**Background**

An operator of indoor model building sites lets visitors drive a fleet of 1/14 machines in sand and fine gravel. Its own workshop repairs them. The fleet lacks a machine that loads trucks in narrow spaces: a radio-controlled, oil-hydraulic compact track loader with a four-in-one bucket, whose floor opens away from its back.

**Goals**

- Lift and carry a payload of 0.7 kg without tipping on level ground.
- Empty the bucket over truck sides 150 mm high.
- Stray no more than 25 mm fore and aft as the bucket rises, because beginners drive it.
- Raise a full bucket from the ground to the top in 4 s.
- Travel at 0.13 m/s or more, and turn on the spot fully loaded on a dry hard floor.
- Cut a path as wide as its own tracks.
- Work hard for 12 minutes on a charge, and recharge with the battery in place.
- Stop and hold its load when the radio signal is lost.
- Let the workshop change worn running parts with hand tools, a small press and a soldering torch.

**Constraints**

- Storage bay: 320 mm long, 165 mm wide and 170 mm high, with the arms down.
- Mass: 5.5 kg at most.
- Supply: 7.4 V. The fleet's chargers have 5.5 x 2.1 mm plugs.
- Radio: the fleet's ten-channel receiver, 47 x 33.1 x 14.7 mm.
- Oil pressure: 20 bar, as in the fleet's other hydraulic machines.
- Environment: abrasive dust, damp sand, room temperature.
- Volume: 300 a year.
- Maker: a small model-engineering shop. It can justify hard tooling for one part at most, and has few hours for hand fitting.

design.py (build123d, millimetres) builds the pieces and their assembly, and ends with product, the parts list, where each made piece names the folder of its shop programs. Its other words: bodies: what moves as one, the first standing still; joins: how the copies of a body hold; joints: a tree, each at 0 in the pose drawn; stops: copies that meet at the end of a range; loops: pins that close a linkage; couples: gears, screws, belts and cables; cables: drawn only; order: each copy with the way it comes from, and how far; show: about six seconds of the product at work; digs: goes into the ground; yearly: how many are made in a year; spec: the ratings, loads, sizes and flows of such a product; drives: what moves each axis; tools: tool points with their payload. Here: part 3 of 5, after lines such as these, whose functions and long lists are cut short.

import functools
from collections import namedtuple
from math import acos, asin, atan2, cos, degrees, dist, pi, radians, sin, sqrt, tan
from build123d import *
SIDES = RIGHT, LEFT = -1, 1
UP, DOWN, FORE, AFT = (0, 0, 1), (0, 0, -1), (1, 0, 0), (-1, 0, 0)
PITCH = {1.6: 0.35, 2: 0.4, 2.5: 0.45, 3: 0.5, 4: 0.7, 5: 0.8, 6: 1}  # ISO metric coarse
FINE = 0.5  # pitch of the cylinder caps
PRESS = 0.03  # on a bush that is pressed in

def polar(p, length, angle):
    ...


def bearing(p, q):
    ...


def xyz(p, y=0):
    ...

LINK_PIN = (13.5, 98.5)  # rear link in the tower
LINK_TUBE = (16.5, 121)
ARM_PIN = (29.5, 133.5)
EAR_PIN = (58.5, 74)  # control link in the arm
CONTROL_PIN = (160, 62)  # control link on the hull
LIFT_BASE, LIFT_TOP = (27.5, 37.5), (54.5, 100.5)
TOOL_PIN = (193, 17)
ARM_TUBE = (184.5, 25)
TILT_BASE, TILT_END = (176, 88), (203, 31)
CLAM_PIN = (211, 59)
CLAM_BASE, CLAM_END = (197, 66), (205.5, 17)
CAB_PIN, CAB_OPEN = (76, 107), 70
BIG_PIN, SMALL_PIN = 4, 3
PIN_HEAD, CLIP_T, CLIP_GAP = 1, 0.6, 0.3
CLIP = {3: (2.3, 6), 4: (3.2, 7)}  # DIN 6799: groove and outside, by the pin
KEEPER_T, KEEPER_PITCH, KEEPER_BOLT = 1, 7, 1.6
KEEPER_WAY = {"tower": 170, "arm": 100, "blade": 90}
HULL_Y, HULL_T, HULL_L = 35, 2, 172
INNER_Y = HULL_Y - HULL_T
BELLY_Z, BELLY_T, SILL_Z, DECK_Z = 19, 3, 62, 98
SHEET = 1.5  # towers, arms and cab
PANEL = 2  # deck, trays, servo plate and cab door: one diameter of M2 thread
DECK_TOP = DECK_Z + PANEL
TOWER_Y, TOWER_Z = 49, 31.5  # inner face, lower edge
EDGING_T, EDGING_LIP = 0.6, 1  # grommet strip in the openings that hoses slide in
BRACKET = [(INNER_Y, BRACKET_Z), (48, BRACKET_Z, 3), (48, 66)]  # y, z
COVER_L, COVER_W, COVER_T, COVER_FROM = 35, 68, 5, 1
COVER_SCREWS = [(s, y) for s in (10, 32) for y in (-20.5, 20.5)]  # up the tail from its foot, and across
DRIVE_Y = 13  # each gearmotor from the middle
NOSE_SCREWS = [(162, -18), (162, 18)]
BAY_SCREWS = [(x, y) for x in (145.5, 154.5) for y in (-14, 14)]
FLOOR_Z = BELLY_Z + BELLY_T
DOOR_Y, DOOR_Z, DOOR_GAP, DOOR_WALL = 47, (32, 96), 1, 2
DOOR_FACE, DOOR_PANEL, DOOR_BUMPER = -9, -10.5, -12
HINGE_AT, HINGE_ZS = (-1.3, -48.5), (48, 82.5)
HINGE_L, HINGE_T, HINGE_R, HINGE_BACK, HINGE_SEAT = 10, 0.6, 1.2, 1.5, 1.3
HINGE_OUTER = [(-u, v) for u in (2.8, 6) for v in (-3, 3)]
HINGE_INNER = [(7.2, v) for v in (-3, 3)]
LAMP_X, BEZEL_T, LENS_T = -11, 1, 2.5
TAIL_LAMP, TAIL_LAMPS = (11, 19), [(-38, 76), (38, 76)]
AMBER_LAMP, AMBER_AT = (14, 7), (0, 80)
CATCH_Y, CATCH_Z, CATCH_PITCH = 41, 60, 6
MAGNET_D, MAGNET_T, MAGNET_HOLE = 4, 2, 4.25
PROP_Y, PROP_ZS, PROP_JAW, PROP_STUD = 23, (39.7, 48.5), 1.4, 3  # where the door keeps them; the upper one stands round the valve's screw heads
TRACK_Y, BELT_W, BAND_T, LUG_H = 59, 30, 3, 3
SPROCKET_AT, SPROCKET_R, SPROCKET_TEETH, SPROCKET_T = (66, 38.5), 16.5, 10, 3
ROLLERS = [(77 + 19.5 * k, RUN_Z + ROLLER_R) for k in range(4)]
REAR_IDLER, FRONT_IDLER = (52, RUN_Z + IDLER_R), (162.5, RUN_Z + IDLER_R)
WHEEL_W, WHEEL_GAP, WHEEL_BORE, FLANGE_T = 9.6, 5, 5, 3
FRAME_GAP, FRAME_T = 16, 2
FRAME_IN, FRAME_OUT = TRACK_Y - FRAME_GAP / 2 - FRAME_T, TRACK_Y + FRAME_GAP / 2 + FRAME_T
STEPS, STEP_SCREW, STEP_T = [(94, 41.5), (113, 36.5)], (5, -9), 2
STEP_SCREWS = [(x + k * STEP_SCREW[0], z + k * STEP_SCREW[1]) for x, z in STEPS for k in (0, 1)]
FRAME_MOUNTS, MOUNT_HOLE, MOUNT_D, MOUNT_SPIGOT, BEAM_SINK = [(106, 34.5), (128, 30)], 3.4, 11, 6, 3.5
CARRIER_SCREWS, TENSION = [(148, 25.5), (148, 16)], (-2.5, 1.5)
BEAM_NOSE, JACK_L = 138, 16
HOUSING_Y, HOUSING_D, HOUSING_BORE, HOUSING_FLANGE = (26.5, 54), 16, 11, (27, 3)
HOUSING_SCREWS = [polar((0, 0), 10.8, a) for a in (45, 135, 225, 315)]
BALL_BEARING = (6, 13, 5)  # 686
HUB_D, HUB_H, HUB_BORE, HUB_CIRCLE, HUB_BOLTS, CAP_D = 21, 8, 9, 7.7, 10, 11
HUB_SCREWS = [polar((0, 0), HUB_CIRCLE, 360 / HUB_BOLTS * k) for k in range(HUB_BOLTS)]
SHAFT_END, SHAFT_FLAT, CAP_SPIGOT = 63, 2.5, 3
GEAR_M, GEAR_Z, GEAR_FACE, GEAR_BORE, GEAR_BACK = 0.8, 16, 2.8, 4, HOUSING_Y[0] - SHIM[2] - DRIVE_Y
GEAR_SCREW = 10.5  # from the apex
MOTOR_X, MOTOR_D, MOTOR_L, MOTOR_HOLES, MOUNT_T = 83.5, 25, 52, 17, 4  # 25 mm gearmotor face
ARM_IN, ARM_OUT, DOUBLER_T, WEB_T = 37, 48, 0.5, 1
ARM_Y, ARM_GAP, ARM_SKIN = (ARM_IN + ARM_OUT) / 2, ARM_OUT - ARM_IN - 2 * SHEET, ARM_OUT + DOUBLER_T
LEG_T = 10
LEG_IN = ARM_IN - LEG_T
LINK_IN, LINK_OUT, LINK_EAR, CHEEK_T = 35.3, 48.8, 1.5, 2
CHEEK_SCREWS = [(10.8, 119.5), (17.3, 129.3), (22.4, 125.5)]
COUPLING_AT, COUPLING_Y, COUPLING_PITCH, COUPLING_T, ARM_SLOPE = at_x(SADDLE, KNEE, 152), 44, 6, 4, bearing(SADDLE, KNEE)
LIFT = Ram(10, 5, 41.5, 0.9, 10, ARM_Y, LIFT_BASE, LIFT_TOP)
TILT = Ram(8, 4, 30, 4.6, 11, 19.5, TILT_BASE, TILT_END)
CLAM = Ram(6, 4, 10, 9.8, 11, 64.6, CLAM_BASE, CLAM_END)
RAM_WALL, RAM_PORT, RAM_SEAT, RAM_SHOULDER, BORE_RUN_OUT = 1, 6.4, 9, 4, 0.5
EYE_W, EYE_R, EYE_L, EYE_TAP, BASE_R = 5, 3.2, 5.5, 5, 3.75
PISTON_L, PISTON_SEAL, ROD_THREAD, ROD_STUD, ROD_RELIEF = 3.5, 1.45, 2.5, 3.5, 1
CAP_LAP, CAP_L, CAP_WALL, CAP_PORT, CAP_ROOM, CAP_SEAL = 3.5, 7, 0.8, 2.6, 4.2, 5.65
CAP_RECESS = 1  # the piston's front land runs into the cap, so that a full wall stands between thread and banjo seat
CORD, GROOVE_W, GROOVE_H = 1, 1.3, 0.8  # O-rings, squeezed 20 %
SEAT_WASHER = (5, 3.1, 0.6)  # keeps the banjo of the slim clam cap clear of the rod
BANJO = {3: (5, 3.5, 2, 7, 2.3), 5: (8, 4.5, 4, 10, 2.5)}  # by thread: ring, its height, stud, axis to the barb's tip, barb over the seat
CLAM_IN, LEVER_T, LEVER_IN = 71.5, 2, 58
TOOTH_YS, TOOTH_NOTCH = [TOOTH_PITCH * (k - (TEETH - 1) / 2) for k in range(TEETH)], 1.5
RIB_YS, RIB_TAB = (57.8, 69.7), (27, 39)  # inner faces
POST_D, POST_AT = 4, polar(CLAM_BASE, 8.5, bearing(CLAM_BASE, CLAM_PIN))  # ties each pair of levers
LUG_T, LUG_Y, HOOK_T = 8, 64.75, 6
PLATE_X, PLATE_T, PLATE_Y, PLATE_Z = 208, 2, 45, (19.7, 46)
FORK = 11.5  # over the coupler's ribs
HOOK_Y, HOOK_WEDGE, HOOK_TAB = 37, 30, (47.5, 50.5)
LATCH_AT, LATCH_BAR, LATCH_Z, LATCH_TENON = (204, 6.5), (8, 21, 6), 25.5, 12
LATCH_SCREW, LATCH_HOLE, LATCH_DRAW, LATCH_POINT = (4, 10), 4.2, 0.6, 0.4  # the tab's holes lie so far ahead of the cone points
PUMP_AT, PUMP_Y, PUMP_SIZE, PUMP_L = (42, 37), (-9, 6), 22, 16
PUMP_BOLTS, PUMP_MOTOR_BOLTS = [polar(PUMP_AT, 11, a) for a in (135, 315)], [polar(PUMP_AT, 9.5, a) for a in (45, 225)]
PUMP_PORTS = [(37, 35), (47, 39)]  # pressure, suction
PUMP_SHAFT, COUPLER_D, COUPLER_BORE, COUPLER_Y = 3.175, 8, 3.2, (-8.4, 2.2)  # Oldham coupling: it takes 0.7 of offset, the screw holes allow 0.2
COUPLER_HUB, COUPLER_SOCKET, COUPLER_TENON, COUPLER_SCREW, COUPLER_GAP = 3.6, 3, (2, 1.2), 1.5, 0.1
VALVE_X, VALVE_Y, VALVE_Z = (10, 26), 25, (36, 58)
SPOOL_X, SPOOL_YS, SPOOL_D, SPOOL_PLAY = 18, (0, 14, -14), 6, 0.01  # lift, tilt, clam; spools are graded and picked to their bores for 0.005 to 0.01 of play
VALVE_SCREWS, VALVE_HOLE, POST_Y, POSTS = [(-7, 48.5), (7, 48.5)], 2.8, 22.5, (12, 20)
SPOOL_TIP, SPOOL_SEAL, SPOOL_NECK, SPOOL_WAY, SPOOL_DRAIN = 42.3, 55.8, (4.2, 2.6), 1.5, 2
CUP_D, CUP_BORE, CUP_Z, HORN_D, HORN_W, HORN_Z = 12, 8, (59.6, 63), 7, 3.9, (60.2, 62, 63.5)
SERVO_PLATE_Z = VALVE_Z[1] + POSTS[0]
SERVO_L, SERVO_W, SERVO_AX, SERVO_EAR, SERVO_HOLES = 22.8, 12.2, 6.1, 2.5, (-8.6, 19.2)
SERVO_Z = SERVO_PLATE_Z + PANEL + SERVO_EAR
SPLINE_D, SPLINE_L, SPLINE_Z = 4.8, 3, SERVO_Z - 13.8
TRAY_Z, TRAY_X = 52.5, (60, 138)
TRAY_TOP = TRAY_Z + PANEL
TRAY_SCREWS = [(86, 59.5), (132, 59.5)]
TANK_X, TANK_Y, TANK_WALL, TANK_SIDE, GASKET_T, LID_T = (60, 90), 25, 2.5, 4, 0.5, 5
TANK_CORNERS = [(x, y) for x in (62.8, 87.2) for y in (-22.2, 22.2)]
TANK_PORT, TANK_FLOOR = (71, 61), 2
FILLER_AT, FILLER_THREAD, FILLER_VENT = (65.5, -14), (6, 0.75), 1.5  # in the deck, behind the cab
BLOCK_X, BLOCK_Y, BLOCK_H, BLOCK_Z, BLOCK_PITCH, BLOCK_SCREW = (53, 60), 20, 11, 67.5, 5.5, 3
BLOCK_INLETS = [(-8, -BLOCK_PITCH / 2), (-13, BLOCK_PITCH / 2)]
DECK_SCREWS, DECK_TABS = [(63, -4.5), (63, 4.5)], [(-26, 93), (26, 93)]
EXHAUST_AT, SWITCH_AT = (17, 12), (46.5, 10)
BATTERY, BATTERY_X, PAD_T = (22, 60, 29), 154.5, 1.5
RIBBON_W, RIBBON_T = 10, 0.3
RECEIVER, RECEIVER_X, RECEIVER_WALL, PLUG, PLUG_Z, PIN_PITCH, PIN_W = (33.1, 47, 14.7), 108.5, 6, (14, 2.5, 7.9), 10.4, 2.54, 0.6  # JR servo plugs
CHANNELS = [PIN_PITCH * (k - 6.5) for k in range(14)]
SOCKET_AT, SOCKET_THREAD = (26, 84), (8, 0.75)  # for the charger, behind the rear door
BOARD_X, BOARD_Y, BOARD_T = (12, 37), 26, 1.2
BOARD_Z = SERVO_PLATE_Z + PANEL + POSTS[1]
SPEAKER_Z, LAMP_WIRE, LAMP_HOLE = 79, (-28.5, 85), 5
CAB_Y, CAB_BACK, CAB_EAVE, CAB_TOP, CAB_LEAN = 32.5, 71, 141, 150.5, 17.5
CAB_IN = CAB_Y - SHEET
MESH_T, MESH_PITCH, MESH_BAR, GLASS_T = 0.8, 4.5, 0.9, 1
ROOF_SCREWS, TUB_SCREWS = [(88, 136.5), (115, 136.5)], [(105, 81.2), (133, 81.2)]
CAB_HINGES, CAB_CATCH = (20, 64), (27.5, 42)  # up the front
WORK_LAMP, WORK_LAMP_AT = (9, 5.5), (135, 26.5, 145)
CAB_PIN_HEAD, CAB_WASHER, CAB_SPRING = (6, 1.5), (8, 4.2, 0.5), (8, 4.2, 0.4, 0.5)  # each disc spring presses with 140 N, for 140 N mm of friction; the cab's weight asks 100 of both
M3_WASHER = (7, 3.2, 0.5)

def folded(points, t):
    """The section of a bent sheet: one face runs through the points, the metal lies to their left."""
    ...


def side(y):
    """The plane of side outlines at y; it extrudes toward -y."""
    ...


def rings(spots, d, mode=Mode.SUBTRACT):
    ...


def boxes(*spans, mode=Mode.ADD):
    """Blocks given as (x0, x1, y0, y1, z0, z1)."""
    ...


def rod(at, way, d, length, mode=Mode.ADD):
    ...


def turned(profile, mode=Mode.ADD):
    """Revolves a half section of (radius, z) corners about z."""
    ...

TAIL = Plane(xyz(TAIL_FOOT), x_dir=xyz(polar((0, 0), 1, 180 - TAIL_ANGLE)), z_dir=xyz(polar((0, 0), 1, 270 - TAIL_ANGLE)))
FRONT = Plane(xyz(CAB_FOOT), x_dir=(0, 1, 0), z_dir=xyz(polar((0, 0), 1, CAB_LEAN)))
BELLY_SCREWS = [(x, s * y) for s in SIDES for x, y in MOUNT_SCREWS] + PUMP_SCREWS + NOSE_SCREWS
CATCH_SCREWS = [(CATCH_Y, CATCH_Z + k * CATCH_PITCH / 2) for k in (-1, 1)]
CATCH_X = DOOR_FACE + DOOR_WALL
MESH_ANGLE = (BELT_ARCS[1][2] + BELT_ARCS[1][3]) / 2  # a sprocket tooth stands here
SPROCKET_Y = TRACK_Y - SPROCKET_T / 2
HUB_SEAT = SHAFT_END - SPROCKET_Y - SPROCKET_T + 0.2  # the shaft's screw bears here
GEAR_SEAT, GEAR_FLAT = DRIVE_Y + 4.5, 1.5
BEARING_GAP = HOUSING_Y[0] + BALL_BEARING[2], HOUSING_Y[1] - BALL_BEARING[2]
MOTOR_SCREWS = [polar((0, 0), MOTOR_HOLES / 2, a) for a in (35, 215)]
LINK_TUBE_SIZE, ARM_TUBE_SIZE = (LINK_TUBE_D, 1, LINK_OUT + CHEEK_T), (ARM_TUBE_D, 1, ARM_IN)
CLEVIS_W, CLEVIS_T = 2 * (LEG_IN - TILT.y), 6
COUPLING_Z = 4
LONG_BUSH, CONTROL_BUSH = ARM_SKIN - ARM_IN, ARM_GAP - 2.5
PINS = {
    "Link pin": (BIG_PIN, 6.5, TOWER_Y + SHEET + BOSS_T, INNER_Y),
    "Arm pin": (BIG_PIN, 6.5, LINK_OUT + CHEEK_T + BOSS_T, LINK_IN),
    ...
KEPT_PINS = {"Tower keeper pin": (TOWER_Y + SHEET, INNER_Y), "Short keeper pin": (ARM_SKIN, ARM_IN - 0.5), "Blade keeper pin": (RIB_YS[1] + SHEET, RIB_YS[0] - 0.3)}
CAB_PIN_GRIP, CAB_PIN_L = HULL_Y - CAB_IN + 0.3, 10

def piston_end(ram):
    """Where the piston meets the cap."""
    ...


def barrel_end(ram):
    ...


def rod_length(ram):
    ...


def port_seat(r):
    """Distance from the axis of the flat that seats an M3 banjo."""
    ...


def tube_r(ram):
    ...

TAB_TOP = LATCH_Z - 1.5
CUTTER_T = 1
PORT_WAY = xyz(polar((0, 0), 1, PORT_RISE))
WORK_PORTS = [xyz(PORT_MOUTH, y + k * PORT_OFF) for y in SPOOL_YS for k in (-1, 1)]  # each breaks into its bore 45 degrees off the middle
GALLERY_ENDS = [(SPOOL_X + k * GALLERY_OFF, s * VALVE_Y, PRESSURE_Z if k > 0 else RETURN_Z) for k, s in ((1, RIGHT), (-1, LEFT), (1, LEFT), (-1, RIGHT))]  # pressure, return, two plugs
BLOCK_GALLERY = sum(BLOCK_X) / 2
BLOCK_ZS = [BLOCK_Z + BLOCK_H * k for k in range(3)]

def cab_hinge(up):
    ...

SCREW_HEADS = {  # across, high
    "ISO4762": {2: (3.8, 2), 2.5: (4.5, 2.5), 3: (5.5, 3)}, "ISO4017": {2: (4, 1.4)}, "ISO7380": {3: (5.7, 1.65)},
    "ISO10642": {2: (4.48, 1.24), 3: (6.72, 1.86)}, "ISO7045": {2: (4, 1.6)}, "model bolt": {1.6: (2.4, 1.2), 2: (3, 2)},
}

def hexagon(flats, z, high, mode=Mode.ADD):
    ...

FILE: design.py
def make_mitre_gear():
    """The apex is the origin, the hub lies along +z, the set screw along +x."""
    m, k = GEAR_M, sqrt(0.5)
    cone = GEAR_Z * m / 2 / k  # also the pitch radius of the teeth on the back cone
    small, base = 1 - GEAR_FACE / cone, cone * cos(radians(20))
    involute = lambda a: tan(a) - a

    def flank(rise, hand):
        r = cone + rise
        half = (pi * m / 4 - 0.06) / cone + involute(radians(20)) - involute(acos(min(base / r, 1)))
        return Vector(k * (cone + rise), hand * r * half, k * (cone - rise))

    rises = (-1.5 * m, -0.6 * m, 0, 0.5 * m, m)
    large = [flank(h, -1) for h in rises] + [flank(h, 1) for h in rises[::-1]]
    tooth = Solid.make_loft([Wire.make_polygon([p * f for p in large]) for f in (small, 0.99)], ruled=True)
    root = (k * (cone - 1.25 * m), k * (cone + 1.25 * m))
    with BuildPart() as gear:
        turned([(GEAR_BORE / 2, root[1] * small), (root[0] * small, root[1] * small), root, (4, root[1] + 1), (4, GEAR_BACK), (GEAR_BORE / 2, GEAR_BACK)])
        with PolarLocations(0, GEAR_Z):
            add(tooth)
        rod((0, 0, GEAR_SCREW), FORE, 3, 5, Mode.SUBTRACT)
    return gear.part


def make_gearmotor():
    """The face is z = 0, the shaft points to +z."""
    r = MOTOR_D / 2
    with BuildPart() as motor:
        turned([(2.05, 2.5), (3.5, 2.5), (3.5, 0), (r, 0), (r, -21), (r - 0.3, -21), (r - 0.3, 1 - MOTOR_L), (r - 1.3, -MOTOR_L), (0, -MOTOR_L), (0, -6.1), (2.05, -6.1)])
        for k in SIDES:
            rod((k * MOTOR_HOLES / 2, 0, 0), DOWN, 3, 5, Mode.SUBTRACT)
            boxes((k * 8.5, k * 8, -1, 1, -MOTOR_L, -MOTOR_L - 2))  # solder tags
    return motor.part


def make_flatted_shaft(d, low, high, flat, flat_from, flat_to=None):
    with BuildPart() as shaft:
        rod((0, 0, low), UP, d, high - low)
        boxes((flat, d, -d, d, flat_from, flat_to or high), mode=Mode.SUBTRACT)
    return shaft.part


def make_pump_motor():
    with BuildPart() as stator:
        turned([(1.65, 0), (14, 0), (14, -5), (11.5, -5), (11.5, -21), (1.65, -21)])
        for k in SIDES:
            rod((k * 9.5, 0, 0), DOWN, 3, 4, Mode.SUBTRACT)
    return stator.part


def make_pump_rotor():
    with BuildPart() as rotor:
        turned([(0, -25.5), (12, -25.5), (14, -23.5), (14, -5.5), (11.9, -5.5), (11.9, -21.5), (0, -21.5)])
        add(make_flatted_shaft(PUMP_SHAFT, -22, PUMP_Y[1] - COUPLER_Y[1] + COUPLER_SOCKET - 0.2, 1.3, 3))
    return rotor.part


RELIEF_AT = (PUMP_AT[0] + 4, PUMP_Y[0] - 7, PUMP_AT[1] + PUMP_SIZE / 2)


def make_gear_pump():
    near = PUMP_Y[0]
    with BuildPart() as pump:
        with BuildSketch(side(near)):
            with Locations(PUMP_AT):
                RectangleRounded(PUMP_SIZE, PUMP_SIZE, 2)
            rings(PUMP_BOLTS, 2.7)
        extrude(amount=PUMP_L)
        for p in PUMP_BOLTS:
            rod(xyz(p, near - PUMP_L), (0, 1, 0), 4.8, 4, Mode.SUBTRACT)
        for p in PUMP_PORTS:
            rod(xyz(p, near - PUMP_L), (0, 1, 0), 5, 4.5, Mode.SUBTRACT)
        rod(xyz(PUMP_AT, near), (0, -1, 0), PUMP_SHAFT + 0.06, 10.1, Mode.SUBTRACT)
        rod(RELIEF_AT, DOWN, 6, 4, Mode.SUBTRACT)
    return pump.part


def make_coupling_hub():
    """Of the Oldham coupling; set screw and tenon lie along x."""
    wide, high = COUPLER_TENON
    with BuildPart() as hub:
        rod((0, 0, 0), UP, COUPLER_D, COUPLER_HUB + high)
        boxes(*((-COUPLER_D, COUPLER_D, s * wide / 2, s * COUPLER_D, COUPLER_HUB, COUPLER_HUB + high) for s in SIDES), mode=Mode.SUBTRACT)
        rod((0, 0, 0), UP, COUPLER_BORE, COUPLER_SOCKET, Mode.SUBTRACT)
        rod((0, 0, COUPLER_SCREW), FORE, 2, COUPLER_D, Mode.SUBTRACT)
    return hub.part


def make_coupling_disc():
    (wide, high), half = COUPLER_TENON, (COUPLER_Y[1] - COUPLER_Y[0]) / 2 - COUPLER_HUB - COUPLER_GAP
    with BuildPart() as disc:
        rod((0, 0, -half), UP, COUPLER_D, 2 * half)
        boxes((-COUPLER_D, COUPLER_D, -wide / 2, wide / 2, half - high, half), (-wide / 2, wide / 2, -COUPLER_D, COUPLER_D, -half, high - half), mode=Mode.SUBTRACT)
    return disc.part


def make_relief_valve():
    with BuildPart() as valve:
        rod((0, 0, -3.5), UP, 6, 3.5)
        hexagon(7, 0, 2.5)
        rod((0, 0, 2.5), UP, 3, 1.5)
    return valve.part


def make_servo():
    """The ears' underside is z = 0, the output points to +z, the case's longer end lies at -x."""
    with BuildPart() as servo:
        boxes((SERVO_AX - SERVO_L, SERVO_AX, -SERVO_W / 2, SERVO_W / 2, -15.9, 6.8), (-21.45, 10.85, -SERVO_W / 2, SERVO_W / 2, 0, SERVO_EAR))
        rod((0, 0, 6.8), UP, 11.6, 4)
        rod((-6.6, 0, 6.8), UP, 5.6, 4)
        rod((0, 0, 8.7), UP, SPLINE_D + 0.1, 3, Mode.SUBTRACT)
        for x in SERVO_HOLES:
            rod((-x, 0, 0), UP, 2.1, SERVO_EAR, Mode.SUBTRACT)
    return servo.part


def make_horn():
    low, arm, top = HORN_Z
    with BuildPart() as horn:
        rod((0, 0, low), UP, HORN_D, top - low)
        boxes((0, CUP_D / 2, -HORN_W / 2, HORN_W / 2, low, arm))
        rod((0, 0, SPLINE_Z), UP, SPLINE_D, SPLINE_L, Mode.SUBTRACT)
        rod((0, 0, low), UP, 2, top - low, Mode.SUBTRACT)
    return horn.part


def make_standoff(length, d=2, flats=3.5, socket=4):
    with BuildPart() as standoff:
        hexagon(flats, 0, length)
        rod((0, 0, 0), DOWN, d, 4)
        rod((0, 0, length), DOWN, d, socket, Mode.SUBTRACT)
    return standoff.part


def make_unit(size, edge=1):
    """A cased unit, standing on z = 0."""
    with BuildPart() as unit:
        Box(*size, align=(Align.CENTER, Align.CENTER, Align.MIN))
        fillet(unit.edges().filter_by(Axis.Z), edge)
    return unit.part


def make_receiver():
    """Its pins point to +x."""
    with BuildPart() as receiver:
        add(make_unit(RECEIVER, 2))
        boxes((RECEIVER_WALL, RECEIVER[0], -18.5, 18.5, 6, RECEIVER[2]), mode=Mode.SUBTRACT)  # socket for the servo plugs
        with BuildSketch(Plane.YZ.offset(RECEIVER_WALL)):
            with Locations(*[(y, PLUG_Z + k * PIN_PITCH) for y in CHANNELS for k in (-1, 0, 1)]):
                Rectangle(PIN_W, PIN_W)
        extrude(amount=6)
    return receiver.part


def make_servo_plug():
    with BuildPart() as plug:
        Box(*PLUG, align=(Align.MIN, Align.CENTER, Align.CENTER))
        with BuildSketch(Plane.YZ):
            with GridLocations(1, PIN_PITCH, 1, 3):
                Rectangle(PIN_W - PRESS, PIN_W)  # spring contacts
        extrude(amount=7, mode=Mode.SUBTRACT)
    return plug.part


def make_charge_socket():
    """The panel's outer face is z = 0."""
    r = SOCKET_THREAD[0] / 2
    with BuildPart() as socket:
        turned([(0, -1), (1, -1), (1, -8), (2.85, -8), (2.85, 2), (5, 2, 0.6), (5, 0), (r, 0), (r, -10), (0, -10)])
        boxes(*((-1, 1, s * 2, s * 2.4, -13, -10) for s in SIDES))  # solder tags
    return socket.part


def make_ribbon():
    """Passes under the pack; its tail lies on the plug."""
    back, front, top = BATTERY_X - BATTERY[0] / 2, BATTERY_X + BATTERY[0] / 2, BATTERY[2] + PAD_T + UNITS["Battery plug"][2]
    with BuildPart() as ribbon:
        extrude(Plane.XZ * folded([(front, BATTERY[2]), (front, 0, 0.1), (back, 0, 0.1), (back, top, 3), (front, top)], RIBBON_T), RIBBON_W / 2, both=True)
    return ribbon.part


def make_edging(opening, t):
    """Grommet strip all round an opening in a plate that lies about y = 0."""
    lips, inside = (Face(opening.outer_wire().offset_2d(v)) for v in (EDGING_LIP, -EDGING_T))
    with BuildPart() as edging:
        extrude(Plane.XZ * (lips - inside), t / 2 + EDGING_T, both=True)
        extrude(Plane.XZ * (lips - opening), t / 2, both=True, mode=Mode.SUBTRACT)
    return edging.part


def make_disc_spring(outside, bore, t, high):
    with BuildPart() as spring:
        turned([(outside / 2, 0), (outside / 2, t), (bore / 2, high), (bore / 2, high - t)])
    return spring.part


def make_main_switch():
    """The panel's underside is z = 0."""
    with BuildPart() as switch:
        boxes((-4, 4, -6.5, 6.5, -9, 0), *((-1, 1, y - 0.4, y + 0.4, -12, -9) for y in (-4, 4)))
        rod((0, 0, 0), UP, 6, 4.5)
        rod((0, 0, 4), (0, 0.2, 1), 2.4, 7)
    return switch.part


def make_speaker():
    with BuildPart() as speaker:
        turned([(0, -1), (8.5, -0.3), (8.5, 0), (10, 0), (10, -1), (8, -2.2), (5.5, -2.2), (5.5, -4), (0, -4)])
    return speaker.part


def make_grommet():
    with BuildPart() as grommet:
        turned([(1.7, 0.8), (3.7, 0.8, 0.4), (3.7, 0), (LAMP_HOLE / 2, 0), (LAMP_HOLE / 2, -HULL_T), (3.7, -HULL_T), (3.7, -HULL_T - 0.8, 0.4), (1.7, -HULL_T - 0.8)])
    return grommet.part


def make_diode():
    with BuildPart() as diode:
        turned([(0, 0), (1.9, 0), (1.9, 1), (1.5, 1), (1.5, 5.15, 1.5), (0, 5.15)])
        boxes(*((s * 1, s * 1.5, -0.25, 0.25, -4, 0) for s in SIDES))
    return diode.part


# ---------------------------------------------------------------- where each copy stands; right-hand copies come first

def at(p, way=UP, x=None):
    way = Vector(way).normalized()
    return Plane(p, x_dir=x or (FORE if abs(way.X) < 0.01 else (0, 1, 0)), z_dir=way).location


def heading(angle):
    return xyz(polar((0, 0), 1, angle))


def beside(*ys, p=(0, 0)):
    return [Pos(xyz(p, s * y)) for s in SIDES for y in ys]


def outward(spots, y, x=None):
    return [at(xyz(p, s * y), (0, s, 0), x) for s in SIDES for p in spots]


def inward(spots, y, x=None):
    return [at(xyz(p, s * y), (0, -s, 0), x) for s in SIDES for p in spots]


def by_side(*lists):
    """Merges lists that each hold right, then left copies."""
    return [p for k in (0, 1) for run in lists for p in run[k * len(run) // 2:(k + 1) * len(run) // 2]]


def on(places, *local):
    return [p * q for p in places for q in local]


def clips(spots, y, x):
    """E-clips against a face at y that looks inward; x is where they come from."""
    return inward(spots, y - CLIP_GAP - 0.025, x)


def ram_frames(ram):
    way = bearing(ram.base, ram.end)
    return [at(xyz(ram.base, s * ram.y), heading(way), heading(way - 90 if way > 0 else way + 90)) for s in SIDES]


def ram_banjos(ram, base_barb, cap_barb, washer=0):
    """Barbs are given as (outward, along the cylinder). washer: under the cap's banjo."""
    places = []
    for s, frame in zip(SIDES, ram_frames(ram)):
        out = s * frame.y_axis.direction.Y
        for seat, z, (across, along) in ((port_seat(tube_r(ram)), RAM_PORT, base_barb), (port_seat(tube_r(ram) + CAP_WALL) + washer, piston_end(ram) + CAP_PORT, cap_barb)):
            places.append(frame * at((-seat, 0, z), AFT, (0, out * across, along)))
    return places


HERE = [Location()]
WHEELS = [*ROLLERS, REAR_IDLER, FRONT_IDLER]
TOOTH_WAY = heading(MESH_ANGLE)
GEAR_PHASE = MESH_ANGLE % (360 / GEAR_Z) + 2.5 * 360 / GEAR_Z
DRIVES = outward([SPROCKET_AT], 0, TOOTH_WAY)
MOTORS = [at((MOTOR_X, s * DRIVE_Y, SPROCKET_AT[1]), AFT, (0, s * MOTOR_SCREWS[0][0], MOTOR_SCREWS[0][1])) for s in SIDES]
GEAR_WAYS = [(0, s * cos(radians(GEAR_PHASE)), sin(radians(GEAR_PHASE))) for s in SIDES]
GEARS = by_side(on(DRIVES, Pos(0, 0, DRIVE_Y)), [at(xyz(SPROCKET_AT, s * DRIVE_Y), FORE, x) for s, x in zip(SIDES, GEAR_WAYS)])
BEARING_SEATS = on(DRIVES, Pos(0, 0, HOUSING_Y[0]), Pos(0, 0, HOUSING_Y[1] - BALL_BEARING[2]))
HUB_TOP = SPROCKET_Y + SPROCKET_T + HUB_H

HINGES = [Pos(*HINGE_AT, z) for z in HINGE_ZS] + [cab_hinge(up).location for up in CAB_HINGES]
KEEPERS = {"tower": (LIFT_BASE, TOWER_Y + SHEET), "arm": (LIFT_TOP, ARM_SKIN), "blade": (CLAM_END, RIB_YS[1] + SHEET)}
KEPT = {k: outward([pin], y, heading(KEEPER_WAY[k])) for k, (pin, y) in KEEPERS.items()}
PUMP_MOTOR = [at(xyz(PUMP_AT, PUMP_Y[1]), (0, -1, 0), heading(45))]
COUPLER_HUBS = [at(xyz(PUMP_AT, COUPLER_Y[0]), (0, 1, 0), FORE), at(xyz(PUMP_AT, COUPLER_Y[1]), (0, -1, 0), UP)]  # on the pump, on the motor
SERVOS = [at((SPOOL_X, y, SERVO_Z), DOWN, AFT) for y in SPOOL_YS]
SPOOLS = [Pos(SPOOL_X, y, 0) for y in SPOOL_YS]
BLOCKS = [Pos(0, 0, z) * Rot(180 * (k == 1), 0, 0) for k, z in enumerate(BLOCK_ZS)]
INLETS = [(b * Pos(BLOCK_X[0], *p)).position for b in BLOCKS for p in BLOCK_INLETS]
OUTLET_ZS = sorted(z + p[1] for z in BLOCK_ZS for p in BLOCK_INLETS)
COUPLING_PLATES = [at(xyz(COUPLING_AT, s * COUPLING_Y), heading(ARM_SLOPE + 90), heading(ARM_SLOPE)) for s in SIDES]
CAB_DOOR = FRONT.location * Pos(0, 0, DOOR_GAP)
LAMPS = [at((LAMP_X, *p), AFT) for p in (*TAIL_LAMPS, AMBER_AT)]
WORK_LAMPS = [at((WORK_LAMP_AT[0], s * WORK_LAMP_AT[1], WORK_LAMP_AT[2]), FORE) for s in SIDES]
BATTERY_Z = FLOOR_Z + PANEL + PAD_T
TAIL_PLACE = [TAIL.location]
RAMS = {"Lift": LIFT, "Tilt": TILT, "Clam": CLAM}

PLACES = {
    "Hull side": beside(HULL_Y - HULL_T / 2), "Belly": HERE, "Rear plate": HERE, "Tower": beside(TOWER_Y + SHEET / 2), "Tower brace": beside((HULL_Y + TOWER_Y) / 2),
    "Pivot boss": by_side(outward([LINK_PIN], TOWER_Y + SHEET), outward([ARM_PIN], LINK_OUT + CHEEK_T)),
    "Eye boss": outward([LIFT_BASE], HULL_Y), "Tower boss": inward([LIFT_BASE], TOWER_Y),
    "Link bracket": [Pos(CONTROL_PIN[0], 0, 0) * Rot(0, 0, turn) for turn in (180, 0)],
    "Tail cover": TAIL_PLACE, "Cover screw": on(TAIL_PLACE, *(Pos(*p, COVER_T) for p in COVER_SCREWS)),
    "Engine deck": HERE, "Exhaust": [Pos(*EXHAUST_AT, DECK_Z)],
    "Deck screw": [at((*p, DECK_TOP)) for p in DECK_SCREWS], "Tab screw": [at((0, *p), AFT) for p in DECK_TABS],
    # rear door
    "Rear door": HERE, "Tail bezel": LAMPS[:2], "Tail lens": LAMPS[:2], "Amber bezel": LAMPS[2:], "Amber lens": LAMPS[2:],
    "Lamp diode": on(LAMPS, Pos(0, 0, LAMP_X - CATCH_X - 1)) + on(WORK_LAMPS, Pos(0, 0, -5)),
    "Catch block": HERE, "Catch bolt": [at((DOOR_PANEL, *p), AFT) for p in CATCH_SCREWS],
    "Arm prop": [Pos(CATCH_X, -PROP_Y, z) for z in PROP_ZS],
    "Magnet": [at((0, CATCH_Y, CATCH_Z), AFT), at((0, CATCH_Y, CATCH_Z), FORE)] + on([FRONT.location * Pos(*CAB_CATCH, DOOR_GAP / 2)], at((0, 0, 0)), at((0, 0, 0), DOWN)),
    "Outer hinge leaf": HINGES, "Inner hinge leaf": HINGES,
    "Hinge bolt": on(HINGES[:2], *(at((u, HINGE_BACK - HINGE_T, v), (0, -1, 0)) for u, v in HINGE_OUTER)),
    "Short hinge bolt": on(HINGES, *(at((HINGE_SEAT - HINGE_T, u, v), AFT) for u, v in HINGE_INNER)) + on(HINGES[2:], *(at((u, HINGE_BACK - HINGE_T, v), (0, -1, 0)) for u, v in HINGE_OUTER)),
    # tracks
    "Track belt": beside(TRACK_Y), "Belt ply": beside(TRACK_Y), "Inner frame plate": beside(FRAME_IN + FRAME_T / 2), "Outer frame plate": beside(FRAME_OUT - FRAME_T / 2), "Frame beam": beside(TRACK_Y),
    "Frame mount": outward(FRAME_MOUNTS, HULL_Y), "Frame screw": outward(FRAME_MOUNTS, FRAME_OUT - FRAME_T - BEAM_SINK),
    "Frame spacer": outward(CARRIER_SCREWS[1:], FRAME_IN + FRAME_T), "Idler plate": beside(FRAME_IN - SHEET / 2, FRAME_OUT + SHEET / 2),
    "Idler plate bolt": by_side(inward(CARRIER_SCREWS, FRAME_IN - SHEET), outward(CARRIER_SCREWS, FRAME_OUT + SHEET)),
    "Step plate": by_side(*(beside(FRAME_OUT + STEP_T / 2, p=p) for p in STEPS)), "Step bolt": outward(STEP_SCREWS, FRAME_OUT + STEP_T),
    "Jack block": outward(CARRIER_SCREWS[:1], FRAME_IN + FRAME_T), "Jack screw": [at((BEAM_NOSE + JACK_L, s * TRACK_Y, CARRIER_SCREWS[0][1]), FORE) for s in SIDES],
    "Roller": outward(ROLLERS, TRACK_Y), "Idler": outward(WHEELS[4:], TRACK_Y),
    "Wheel bush": on(outward(WHEELS, TRACK_Y), at((0, 0, WHEEL_W / 2)), at((0, 0, -WHEEL_W / 2), DOWN)),
    "Roller axle": outward(WHEELS[:5], FRAME_OUT), "Idler axle": outward([FRONT_IDLER], FRAME_OUT + SHEET),
    "Axle clip": by_side(clips(WHEELS[:5], FRAME_IN, DOWN), clips([FRONT_IDLER], FRAME_IN - SHEET, DOWN)),
    "Sprocket": on(DRIVES, Pos(0, 0, SPROCKET_Y)), "Hub": on(DRIVES, Pos(0, 0, HUB_TOP - HUB_H)), "Hub cap": on(DRIVES, Pos(0, 0, HUB_TOP)),
    "Hub cap ring": on(DRIVES, Pos(0, 0, HUB_TOP - CAP_SPIGOT / 2)),
    "Hub bolt": on(DRIVES, *(Pos(*p, HUB_TOP) for p in HUB_SCREWS)),
    "Hub washer": on(DRIVES, Pos(0, 0, HUB_TOP - HUB_H + HUB_SEAT)), "Hub screw": on(DRIVES, Pos(0, 0, HUB_TOP - HUB_H + HUB_SEAT + 0.5)),
    "Sprocket shaft": DRIVES, "Bearing housing": outward([SPROCKET_AT], 0), "Bearing inner ring": BEARING_SEATS, "Bearing outer ring": BEARING_SEATS,
    "Housing screw": on(outward([SPROCKET_AT], HULL_Y + HOUSING_FLANGE[1]), *(Pos(*p, 0) for p in HOUSING_SCREWS)),
    "Bearing spacer": on(DRIVES, Pos(0, 0, BEARING_GAP[0])), "Gear shim": on(GEARS, Pos(0, 0, GEAR_BACK)), "Mitre gear": GEARS, "Gear set screw": on(GEARS, at((GEAR_FLAT + 3, 0, GEAR_SCREW), FORE)),
    "Right motor mount": HERE, "Left motor mount": HERE, "Gearmotor": MOTORS,
    "Gearmotor shaft": [at((MOTOR_X, s * DRIVE_Y, SPROCKET_AT[1]), AFT, x) for s, x in zip(SIDES, GEAR_WAYS)],
    "Motor screw": on(MOTORS, *(Pos(k * MOTOR_HOLES / 2, 0, MOUNT_T) for k in SIDES)),
    "Belly screw": [at((*p, BELLY_Z), DOWN) for p in BELLY_SCREWS[:12]], "Nose screw": [at((*p, BELLY_Z), DOWN) for p in NOSE_SCREWS],
    # lift linkage
    "Right rear link": HERE, "Left rear link": HERE, "Link tube": [Pos(xyz(LINK_TUBE))], "Tube plug": inward([LINK_TUBE], LINK_TUBE_SIZE[2]), "Link cheek": beside(LINK_OUT + CHEEK_T / 2),
    "Cheek bolt": outward(CHEEK_SCREWS, LINK_OUT + CHEEK_T),
    "Inner arm plate": beside(ARM_IN + SHEET / 2), "Outer arm plate": beside(ARM_OUT - SHEET / 2), "Arm doubler": beside(ARM_OUT + DOUBLER_T / 2),
    "Top web": beside(ARM_Y), "Knee web": beside(ARM_Y), "Lower web": beside(ARM_Y), "Pit web": beside(ARM_Y),
    "Arm leg": beside(ARM_IN - LEG_T / 2), "Arm tube": [Pos(xyz(ARM_TUBE))],
    "Tilt clevis": [at(xyz(TILT_BASE, s * TILT.y), heading(112), heading(22)) for s in SIDES],
    "Coupling plate": COUPLING_PLATES, "Quick coupling": on(COUPLING_PLATES, *(at((COUPLING_T / 2, k * COUPLING_PITCH / 2, COUPLING_Z), FORE) for k in SIDES)),
    "Control link": [p * Rot(0, -bearing(EAR_PIN, CONTROL_PIN), 0) for p in beside(ARM_Y, p=EAR_PIN)],
    "Long bush": by_side(outward([LINK_PIN], (LINK_IN + LINK_OUT - LONG_BUSH) / 2), outward([ARM_PIN], ARM_IN)),
    "Leg bush": outward([TOOL_PIN], LEG_IN), "Control bush": outward([EAR_PIN, CONTROL_PIN], ARM_Y - CONTROL_BUSH / 2),
    "Link pin": outward([LINK_PIN], PINS["Link pin"][2]), "Arm pin": outward([ARM_PIN], PINS["Arm pin"][2]),
    "Tool pin": outward([TOOL_PIN], 0)[:1], "Tool pin clip": outward([TOOL_PIN], ARM_IN + CLIP_GAP + 0.025, DOWN),
    "Big clip": by_side(clips([LINK_PIN], INNER_Y, UP), clips([ARM_PIN], LINK_IN, UP)),
    "Ear pin": outward([EAR_PIN], ARM_SKIN), "Fork pin": outward([TILT_END], TILT.y + FORK / 2),
    "Control pin": by_side(outward([CONTROL_PIN], BRACKET[-1][0]), outward([CLAM_PIN], CLAM_IN + SHEET)),
    "Tilt pin": outward([TILT_BASE], ARM_IN), "Clam pin": outward([CLAM_BASE], CLAM_IN), "Cab pin": outward([CAB_PIN], HULL_Y),
    "Friction washer": inward([CAB_PIN], INNER_Y), "Cab spring": inward([CAB_PIN], CAB_IN),
    "Cab washer": inward([CAB_PIN], CAB_IN - CAB_SPRING[3]), "Cab nut": inward([CAB_PIN], CAB_IN - CAB_SPRING[3] - M3_WASHER[2]),
    "Small clip": by_side(clips([EAR_PIN], ARM_OUT - SHEET, DOWN), clips([TILT_END], TILT.y - FORK / 2, AFT), clips([CONTROL_PIN], INNER_Y, UP), clips([CLAM_PIN], LEVER_IN, UP),
                          clips([TILT_BASE], LEG_IN - CLEVIS_W, UP), clips([CLAM_BASE], LEVER_IN, UP)),
    "Keeper": by_side(*KEPT.values()), "Keeper bolt": on(by_side(*KEPT.values()), Pos(KEEPER_PITCH, 0, KEEPER_T)),
    "Tower keeper pin": KEPT["tower"], "Short keeper pin": KEPT["arm"], "Blade keeper pin": KEPT["blade"],
    # cylinders
    "Rod eye": by_side(*(on(ram_frames(r), Pos(0, 0, dist(r.base, r.end))) for r in RAMS.values())),
    "Cylinder banjo": by_side(ram_banjos(LIFT, (0, 1), (0, -1)), ram_banjos(TILT, (1, -0.9), (0.3, -1)), ram_banjos(CLAM, (-1, 0.8), (-0.5, -1), SEAT_WASHER[2])),
    "Seat washer": on(ram_frames(CLAM), at((-port_seat(tube_r(CLAM) + CAP_WALL), 0, piston_end(CLAM) + CAP_PORT), AFT)),
    # coupler and bucket
    "Coupler plate": HERE, "Coupler rib": beside(TILT.y - (FORK - PLATE_T) / 2, TILT.y + (FORK - PLATE_T) / 2), "Coupler sleeve": [Pos(xyz(TOOL_PIN))],
    "Latch bar": HERE, "Latch screw": [at((LATCH_AT[0], s * LATCH_AT[1], TAB_TOP - (LATCH_HOLE - LATCH_POINT) / 2 + LATCH_DRAW + LATCH_SCREW[1])) for s in SIDES],
    "Blade": HERE, "Blade rib": beside(*(y + SHEET / 2 for y in RIB_YS)), "Clam lug": beside(LUG_Y), "Blade hook": beside(HOOK_Y), "Latch tab": HERE,
    "Clam floor": HERE, "Clam side": beside(CLAM_IN + SHEET / 2), "Clam lever": beside(LEVER_IN + LEVER_T / 2, CLAM_IN - LEVER_T / 2), "Lever post": outward([POST_AT], LEVER_IN),
    "Tooth": [Pos(0, y, 0) for y in TOOTH_YS], "Side cutter": beside(CLAM_IN + SHEET + CUTTER_T / 2),
    # oil supply
    "Pump bracket": HERE, "Gear pump": HERE, "Pump shaft": [at(xyz(PUMP_AT, PUMP_Y[0]), (0, 1, 0), FORE)], "Relief valve": [Pos(RELIEF_AT)], "Pump coupling": COUPLER_HUBS,
    "Pump motor": PUMP_MOTOR, "Pump rotor": [at(xyz(PUMP_AT, PUMP_Y[1]), (0, -1, 0), UP)],
    "Coupling disc": [at(xyz(PUMP_AT, sum(COUPLER_Y) / 2), (0, 1, 0), UP)], "Coupling set screw": on(COUPLER_HUBS, at((4.3, 0, COUPLER_SCREW), FORE)),
    "Pump screw": [at(xyz(p, PUMP_Y[0] - PUMP_L + 4), (0, -1, 0)) for p in PUMP_BOLTS], "Pump motor screw": [at(xyz(p, PUMP_Y[0] + 12), (0, -1, 0)) for p in PUMP_MOTOR_BOLTS],
    "Supply banjo": [at(xyz(p, PUMP_Y[0] - PUMP_L), (0, -1, 0), heading(a)) for p, a in zip(PUMP_PORTS, (62, 45))]
                    + [at(p, (0, p[1], 0), heading(a)) for p, a in zip(GALLERY_ENDS, (85, 55))] + [at(xyz(TANK_PORT, s * TANK_Y), (0, s, 0), heading(a)) for s, a in zip(SIDES, (220, 190))],
    "Valve block": HERE, "Gallery plug": [at(p, (0, p[1], 0)) for p in GALLERY_ENDS[2:]], "Hose nipple": [at(p, PORT_WAY) for p in WORK_PORTS],
    "Spool": SPOOLS, "Spool seal": on(SPOOLS, Pos(0, 0, SPOOL_SEAL)), "Servo horn": SPOOLS,
    "Valve spacer": [at((VALVE_X[0], *p), AFT) for p in VALVE_SCREWS], "Valve screw": [at((0, *p), AFT) for p in VALVE_SCREWS],
    "Short standoff": beside(POST_Y, p=(SPOOL_X, VALVE_Z[1])), "Tall standoff": beside(POST_Y, p=(SPOOL_X, SERVO_PLATE_Z + PANEL)), "Servo plate": HERE,
    "Servo": SERVOS, "Servo output": SERVOS, "Servo screw": [at((SPOOL_X + x, y, SERVO_Z)) for y in SPOOL_YS for x in SERVO_HOLES],
    "Distribution block": BLOCKS, "Block screw": [at((BLOCK_X[0], s * BLOCK_SCREW, z), AFT) for z in BLOCK_ZS for s in SIDES],
    "Inlet banjo": [at(p, AFT, (0, k == 0, -1)) for k, p in enumerate(INLETS)], "Outlet banjo": outward([(BLOCK_GALLERY, z) for z in OUTLET_ZS], BLOCK_Y, AFT),
    "Oil tank": HERE, "Tank gasket": HERE, "Tank lid": HERE, "Filler cap": [Pos(*FILLER_AT, DECK_Z)],
    "Lid screw": [at((*p, DECK_Z)) for p in TANK_CORNERS], "Tank screw": [at((*p, TRAY_Z), DOWN) for p in TANK_CORNERS],
    "Equipment tray": HERE, "Tray screw": outward(TRAY_SCREWS, HULL_Y),
    # electrics
    "Battery tray": HERE, "Bay screw": [at((*p, FLOOR_Z + PANEL)) for p in BAY_SCREWS], "Battery pad": [*HERE, Pos(0, 0, PAD_T + BATTERY[2])], "Battery collar": HERE, "Battery": [Pos(BATTERY_X, 0, BATTERY_Z)],
    "Battery plug": [Pos(BATTERY_X, 0, BATTERY_Z + BATTERY[2] + PAD_T)], "Receiver": [Pos(RECEIVER_X, 0, TRAY_TOP)], "Track controller": beside(26.5, p=(108, TRAY_TOP)),
    "Pump controller": [Pos(132, -15, TRAY_TOP)], "Terminal block": [Pos(132, 7.8, TRAY_TOP)], "Fuse holder": [Pos(132, 21, TRAY_TOP)],
    "Servo plug": [Pos(RECEIVER_X + RECEIVER_WALL, y, TRAY_TOP + PLUG_Z) for y in CHANNELS[:8]], "Pull ribbon": [Pos(0, 0, BATTERY_Z)],
    "Charge socket": [at((0, *SOCKET_AT), AFT, UP)], "Socket nut": [at((HULL_T, *SOCKET_AT), FORE, UP)], "Window edging": beside(HULL_Y - HULL_T / 2), "Slot edging": beside(ARM_IN + SHEET / 2),
    "Grommet": [at((0, *LAMP_WIRE), AFT)], "Main switch": [Pos(*SWITCH_AT, DECK_Z)], "Switch nut": [Pos(*SWITCH_AT, DECK_TOP)],
    "Light board": [Pos(0, 0, BOARD_Z)], "Board screw": beside(POST_Y, p=(SPOOL_X, BOARD_Z + BOARD_T)), "Loudspeaker": [at((HULL_T, 0, SPEAKER_Z), AFT)],
    # cab
    "Right cab side": beside(CAB_Y - SHEET / 2)[:1], "Left cab side": beside(CAB_Y - SHEET / 2)[1:], "Cab front": HERE, "Cab back": HERE, "Back glass": HERE,
    "Side glass": beside(CAB_Y - SHEET / 2), "Window mesh": beside(CAB_Y + MESH_T / 2), "Mesh bolt": outward(ROOF_SCREWS + TUB_SCREWS, CAB_Y + MESH_T),
    "Cab roof": HERE, "Work lens": WORK_LAMPS, "Cab interior": HERE, "Seat": HERE, "Cab door": [CAB_DOOR], "Door glass": [CAB_DOOR * Pos(0, 0, PANEL)],
}
for label, ram in RAMS.items():
    piston = ram.stop + ram.out
    for part, z in (("barrel", 0), ("cap", piston_end(ram)), ("piston", piston), ("rod", piston + PISTON_L), ("piston seal", piston + PISTON_SEAL), ("rod seal", piston_end(ram) + CAP_SEAL)):
        PLACES[f"{label} {part}"] = on(ram_frames(ram), Pos(0, 0, z))

# Screws: standard, thread, length. Those in metal go in with medium thread-locker.
SCREWS = {
    "Cover screw": ("ISO4017", 2, 8), "Deck screw": ("ISO7045", 2, 5), "Catch bolt": ("model bolt", 1.6, 8), "Hinge bolt": ("model bolt", 1.6, 4), "Short hinge bolt": ("model bolt", 1.6, 2.5),
    "Frame screw": ("ISO4762", 3, 20), "Idler plate bolt": ("model bolt", 2, 6), "Step bolt": ("model bolt", 2, 8), "Jack screw": ("ISO4026", 3, JACK_L), "Hub bolt": ("model bolt", 1.6, 10),
    "Hub screw": ("ISO7380", 3, 5), "Housing screw": ("ISO4762", 2, 5), "Gear set screw": ("ISO4026", 3, 3), "Motor screw": ("ISO10642", 3, 8), "Belly screw": ("ISO10642", 2, 8),
    "Nose screw": ("ISO10642", 2, 5), "Tab screw": ("ISO10642", 2, 4), "Cheek bolt": ("model bolt", 2, 6), "Keeper bolt": ("model bolt", KEEPER_BOLT, 2.5), "Latch screw": ("ISO4027", *LATCH_SCREW),
    "Coupling set screw": ("ISO4026", 2, 3), "Pump screw": ("ISO4762", 2.5, 16), "Pump motor screw": ("ISO4762", 3, 6), "Gallery plug": ("ISO4026", 5, 5), "Valve screw": ("ISO4762", 2.5, 6),
    "Servo screw": ("ISO4762", 2, 5), "Block screw": ("ISO4762", 2, 10), "Lid screw": ("ISO10642", 2, 8), "Tank screw": ("ISO7045", 2, 5), "Tray screw": ("ISO7045", 2, 4),
    "Bay screw": ("ISO10642", 2, 5), "Board screw": ("ISO7045", 2, 4), "Mesh bolt": ("model bolt", 2, 7),
}
UNITS = {"Battery": BATTERY, "Battery plug": (10, 26, 5), "Track controller": (26, 5, 13), "Pump controller": (11, 28, 6), "Terminal block": (11, 10, 9), "Fuse holder": (11, 16, 8)}


# ---------------------------------------------------------------- the product

def every(*names):
    return [f"{name}-{k + 1}" for name in names for k in range(len(PLACES[name]))]


def of(s, name, *which):
    """The copies on one side, or some of them."""
    run = every(name)
    run = run[:len(run) // 2] if s == RIGHT else run[len(run) // 2:]
    return [run[k] for k in which] if which else run


def each(s, *names):
    return [c for name in names for c in of(s, name)]


def some(name, *numbers):
    return [f"{name}-{k}" for k in numbers]


WORD = {RIGHT: "right", LEFT: "left"}
HAND = lambda s, name: f"{WORD[s].title()} {name}-1"
STEEL, FREE_STEEL, HARD_STEEL, BRASS, PLATE_BRASS, ALLOY, NYLON = "stainless steel 304", "stainless steel 303", "stainless steel 420", "brass C360", "brass C260", "aluminium 6061-T6", "PA12"
WHITE, BLACK, GREY, RED, BRIGHT = "#eeede8 paint", "#19191b paint", "#34373a paint", "#cf2029 paint", "stainless steel"
MADE = [
    (STEEL, WHITE, ["Hull side", "Belly", "Rear plate", "Tower", "Tower brace", "Pivot boss", "Eye boss", "Tower boss", "Link bracket", "Right rear link", "Left rear link", "Link tube", "Tube plug", "Link cheek",
                    "Inner arm plate", "Outer arm plate", "Arm doubler", "Top web", "Knee web", "Lower web", "Pit web", "Arm leg", "Arm tube", "Tilt clevis", "Coupling plate"]),
    (STEEL, BLACK, ["Inner frame plate", "Outer frame plate", "Step plate", "Idler plate", "Sprocket", "Control link", "Coupler plate", "Coupler rib", "Coupler sleeve", "Latch bar", "Blade", "Blade rib",
                    "Blade hook", "Latch tab", "Clam floor", "Clam side", "Clam lever", "Lever post", "Tooth", "Window mesh"]),
    (HARD_STEEL, BLACK, ["Side cutter"]), (HARD_STEEL, BRIGHT, ["Sprocket shaft"]),
    (STEEL, GREY, ["Engine deck", "Exhaust", "Right cab side", "Left cab side", "Cab front", "Cab back", "Cab door"]),
    (STEEL, BRIGHT, ["Keeper", *KEPT_PINS, "Arm prop", "Servo plate", "Equipment tray", "Battery tray"]),
    (FREE_STEEL, BRIGHT, [*PINS, "Cab pin", "Tool pin", "Roller", "Idler", "Roller axle", "Idler axle", "Spool", "Lift rod", "Tilt rod", "Clam rod"]),
    (BRASS, WHITE, ["Frame mount"]), (BRASS, BLACK, ["Frame beam", "Frame spacer", "Jack block", "Hub", "Hub cap", "Bearing housing"]),
    (BRASS, "brass", ["Wheel bush", "Long bush", "Leg bush", "Control bush", "Lift piston", "Tilt piston", "Clam piston", "Valve block", "Distribution block", "Bearing spacer", "Filler cap",
                      "Right motor mount", "Left motor mount", "Pump bracket"]),
    (PLATE_BRASS, BLACK, ["Clam lug"]),
    (BRASS, "nickel", ["Lift barrel", "Tilt barrel", "Clam barrel", "Lift cap", "Tilt cap", "Clam cap", "Rod eye"]),
    (ALLOY, "aluminium", ["Oil tank", "Tank lid", "Catch block"]),
    (NYLON, RED, ["Rear door"]), (NYLON, BLACK, ["Tail cover", "Tail bezel", "Amber bezel", "Seat"]), (NYLON, GREY, ["Cab roof", "Cab interior"]),
    ("resin", "clear", ["Tail lens", "Work lens"]), ("resin", "#e8921a plastic", ["Amber lens"]), ("acrylic", "clear", ["Side glass", "Back glass", "Door glass"]),
    ("rubber NR", "black rubber", ["Track belt"]), ("rubber NBR", "black rubber", ["Tank gasket"]), ("foam", "black foam", ["Battery pad", "Battery collar"]), ("FR4", "green", ["Light board"]),
]


def thread(male, d, start, end, pitch=None):
    return {"male": male, "d": d, "pitch": pitch or PITCH[d], "from": list(start), "to": list(end)}


def along(male, d, z0, z1, pitch=None):
    return thread(male, d, (0, 0, z0), (0, 0, z1), pitch)


def bought(name, material, finish, grams, *threads):
    return {"bought": name, "material": material, "finish": finish, "grams": grams, **({"threads": list(threads)} if threads else {})}


GEARMOTOR = "gear motor 25 mm, 7.4 V, 100:1 steel gearbox, 85 rpm, 0.42 N m, 2 A at stall, long shaft 4 x 19"
PUMP_MOTOR_NAME = "brushless outrunner motor 2826, 1000 KV, 7.4 V 40 W, shaft 3.175"
GEAR_PUMP = "miniature hydraulic gear pump, 0.05 mL a turn, 3 MPa, M5 ports, case 22 x 22 x 16"
SERVO = "hobby servo micro 13 g, metal gears, 0.18 N m"
HINGE = "miniature butt hinge 10 x 16, stainless"
BANJO_M3 = bought("hydraulic banjo fitting M3 with gaskets and locking sleeve, for 3 x 1.5 hose", "brass", "nickel", 0.8, along(True, 3, 0, -BANJO[3][2]))
PUMP_FACE = PUMP_Y[0] - PUMP_L

PIECES = {name: {"folder": name.lower().replace(" ", "_"), "material": material, "finish": finish} for material, finish, names in MADE for name in names}
for name, (kind, d, length) in SCREWS.items():
    PIECES[name] = {"bought": f"{kind} M{d}x{length}", "finish": "blackened steel" if kind in ("ISO10642", "ISO4026") else BRIGHT}
    if kind == "model bolt":
        forming = name in ("Hinge bolt", "Mesh bolt")
        PIECES[name] = bought(f"model-maker's {'thread-forming ' * forming}hexagon bolt M{d}x{length}, {SCREW_HEADS[kind][d][0]} across flats", STEEL, BRIGHT,
                              round(0.008 * d * d * (0.7 * length + 3), 2), along(True, d, 0, -length, -PITCH[d] if forming else PITCH[d]))
PIECES["Latch screw"] = bought("cone-point set screw ISO 4027 M4x10, 90 degrees, with nylon patch", "steel", "blackened steel", 0.7, along(True, LATCH_SCREW[0], 0, 2 - LATCH_SCREW[1]))
for name in ("Small clip", "Axle clip", "Big clip", "Tool pin clip"):
    PIECES[name] = {"bought": f"DIN6799 {CLIP[SMALL_PIN if name in ('Small clip', 'Axle clip') else BIG_PIN][0]}", "finish": BRIGHT}
SEALS = {"Hub cap ring": 7.2, "Spool seal": 4.2, "Lift piston seal": 8, "Tilt piston seal": 6.2, "Clam piston seal": 4.2, **{f"{k} rod seal": r.rod for k, r in RAMS.items()}}
for name, bore in SEALS.items():
    PIECES[name] = {"bought": f"ORING {bore}x{CORD}", "material": "rubber NBR"}
PIECES |= {
    "Cab nut": {"bought": "ISO10511 M3"}, "Cab washer": {"bought": "ISO7089 M3"}, "Hub washer": {"bought": "ISO7089 M3"}, "Magnet": {"bought": f"MAGNET {MAGNET_D}x{MAGNET_T}"},
    "Bearing inner ring": {"bought": "BEARING 686"}, "Bearing outer ring": {"bought": "BEARING 686"}, "Lamp diode": {"bought": "LED 3", "finish": "clear"},
    "Outer hinge leaf": bought(HINGE, STEEL, BRIGHT, 0.4), "Inner hinge leaf": bought(HINGE, STEEL, BRIGHT, 0.5),
    "Mitre gear": bought("mitre bevel gear, module 0.8, 16 teeth, bore 4, hardened", "steel C45", "blackened steel", 3.5, thread(False, 3, (4, 0, GEAR_SCREW), (1.4, 0, GEAR_SCREW))),
    "Gearmotor": bought(GEARMOTOR, "steel", "zinc steel", 95, *(thread(False, 3, (k * MOTOR_HOLES / 2, 0, 0), (k * MOTOR_HOLES / 2, 0, -5)) for k in SIDES)),
    "Gearmotor shaft": bought(GEARMOTOR, "steel", "steel", 2),
    "Pump motor": bought(PUMP_MOTOR_NAME, "steel", "copper", 30, *(thread(False, 3, (k * 9.5, 0, 0), (k * 9.5, 0, -4)) for k in SIDES)), "Pump rotor": bought(PUMP_MOTOR_NAME, "steel", "black paint", 20),
    "Gear pump": bought(GEAR_PUMP, "brass", "brass", 55, *(thread(False, 5, xyz(p, PUMP_FACE), xyz(p, PUMP_FACE + 4.5)) for p in PUMP_PORTS), thread(False, 6, RELIEF_AT, Vector(RELIEF_AT) - (0, 0, 4), 0.75)),
    "Pump shaft": bought(GEAR_PUMP, "steel", "steel", 1), "Relief valve": bought("relief valve cartridge M6 x 0.75, set to 2 MPa", "brass", "brass", 2, along(True, 6, 0, -3.5, 0.75)),
    "Servo": bought(SERVO, "PA6-GF30", "black plastic", 12.7), "Servo output": bought(SERVO, "brass", "brass", 0.7),
    "Cylinder banjo": BANJO_M3, "Inlet banjo": BANJO_M3, "Outlet banjo": BANJO_M3,
    "Supply banjo": bought("hydraulic banjo fitting M5 with gaskets and locking sleeve, for 4 x 2.5 hose", "brass", "nickel", 2.5, along(True, 5, 0, -BANJO[5][2])),
    "Seat washer": bought("copper sealing washer M3, 5 x 3.1 x 0.6", "copper", "copper", 0.06),
    "Hose nipple": bought("hose nipple M3, 4 across flats, with gasket and locking sleeve, for 3 x 1.5 hose", "brass", "nickel", 0.4, along(True, 3, 0, -2.3)),
    "Quick coupling": bought("miniature hydraulic quick coupling, bulkhead M4, with locking sleeves, for 3 x 1.5 hose", "brass", "nickel", 2.5, along(True, 4, 0, -COUPLING_T)),
    "Battery": bought("hard-case lithium polymer battery pack 2S, 7.4 V 1300 mAh 25C, with protection and balancing board and thermistor", "lithium polymer", "#24324f plastic", 78),
    "Battery plug": bought("XT30 plug and socket, 15 A", "PA6", "yellow plastic", 3),
    "Receiver": bought("10-channel 2.4 GHz receiver with two aerials, 4.0 to 6.5 V", "ABS", "black plastic", 19.3),
    "Track controller": bought("reversing speed controller for brushed motors, 7.4 V 5 A", "FR4", "red plastic", 5),
    "Pump controller": bought("speed controller for brushless motors, 7.4 V 12 A, with 5 V 3 A output and low-voltage cut-off", "FR4", "blue plastic", 9),
    "Terminal block": bought("terminal block, 2 poles, 2.5 mm2, 24 A", "PA6", "green plastic", 3), "Fuse holder": bought("fuse holder with low-profile blade fuse 10 A", "PA6", "black plastic", 4),
    "Main switch": bought("toggle switch M6, on-off, 15 A 12 V", "steel", "chrome", 5, along(True, 6, 0, 4.5, 0.75)),
    "Grommet": bought("wiring grommet, hole 5, bore 3.4, for a 2 mm plate", "rubber", "black rubber", 0.1),
    "Switch nut": bought("panel nut M6 x 0.75", "brass", "nickel", 0.4, along(False, 6, 0, 1.6, 0.75)),
    "Belt ply": bought("endless woven aramid belt 26 x 0.3, 318 long, perforated", "fabric", "black rubber", 2.5) | {"flexible": True},
    "Gear shim": bought("shim ring 4 x 8 x 0.5, steel, DIN 988", "steel", "steel", 0.15),
    "Pump coupling": bought("Oldham coupling 8 mm, 0.5 N m: hub, bore 3.175", ALLOY, "aluminium", 0.5, thread(False, 2, (COUPLER_D / 2, 0, COUPLER_SCREW), (1.2, 0, COUPLER_SCREW))),
    "Coupling disc": bought("Oldham coupling 8 mm, 0.5 N m: sliding disc", "acetal (POM)", "black plastic", 0.2),
    "Servo horn": bought("servo horn for a 4.8 spline, one arm, cut to 6", "PA6", "white plastic", 0.1),
    "Valve spacer": bought("male-female hexagon standoff M2.5 x 8, brass", "brass", "brass", 1.4, along(True, 2.5, 0, -4), along(False, 2.5, 8, 3)),
    "Friction washer": bought("nylon washer 8 x 4.2 x 0.5", "PA6", "white plastic", 0.02),
    "Cab spring": bought("disc spring DIN 2093 A, 8 x 4.2 x 0.4, 210 N", "spring steel", "blackened steel", 0.11),

    "Servo plug": bought("JR servo plug, 3 pins, on its lead", "PA6", "black plastic", 0.3),
    "Pull ribbon": bought("polyester ribbon 10 x 0.3, 110 long", "fabric", "red plastic", 0.2),
    "Charge socket": bought("panel DC socket 5.5 x 2.1, M8, 5 A", "brass", "nickel", 3, along(True, SOCKET_THREAD[0], 0, -10, SOCKET_THREAD[1])),
    "Socket nut": bought("panel nut M8 x 0.75", "brass", "nickel", 0.6, along(False, SOCKET_THREAD[0], 0, 2, SOCKET_THREAD[1])),
    "Window edging": bought("nylon grommet strip for 2 mm sheet, cut to length", "PA6", "black plastic", 0.4) | {"flexible": True},
    "Slot edging": bought("nylon grommet strip for 1.5 mm sheet, cut to length", "PA6", "black plastic", 0.2) | {"flexible": True},
    "Loudspeaker": bought("sealed mylar speaker capsule, 20 mm, 32 ohm, 0.5 W", "zinc steel", "zinc steel", 2.5),
}
for name, length in zip(("Short standoff", "Tall standoff"), POSTS):
    PIECES[name] = bought(f"male-female hexagon standoff M2 x {length}, brass", "brass", "brass", round(0.08 * length, 1), along(True, 2, 0, -4), along(False, 2, length, length - 4))
for label, ram in RAMS.items():
    tube, length = 2 * tube_r(ram), rod_length(ram)
    PIECES[f"{label} barrel"]["threads"] = [along(True, tube, barrel_end(ram) - CAP_LAP, barrel_end(ram), FINE)]
    PIECES[f"{label} cap"]["threads"] = [along(False, tube, -CAP_RECESS - CAP_LAP, -CAP_RECESS, FINE)]
    PIECES[f"{label} piston"]["threads"] = [along(False, ROD_THREAD, 0, PISTON_L)]
    PIECES[f"{label} rod"]["threads"] = [along(True, ROD_THREAD, -ROD_RELIEF, -ROD_STUD), along(True, ROD_THREAD, length + ROD_RELIEF, length + ROD_STUD)]
PIECES["Rod eye"]["threads"] = [along(False, ROD_THREAD, -EYE_L, EYE_TAP - EYE_L)]
PIECES["Cab pin"]["threads"] = [along(True, SMALL_PIN, -CAB_PIN_GRIP - ROD_RELIEF, -CAB_PIN_L)]
PIECES["Filler cap"]["threads"] = [along(True, 6, -1.2, -LID_T, 0.75)]
PIECES["Tank lid"]["threads"] = [thread(False, 6, (*FILLER_AT, DECK_Z), (*FILLER_AT, DECK_Z - LID_T), 0.75)]
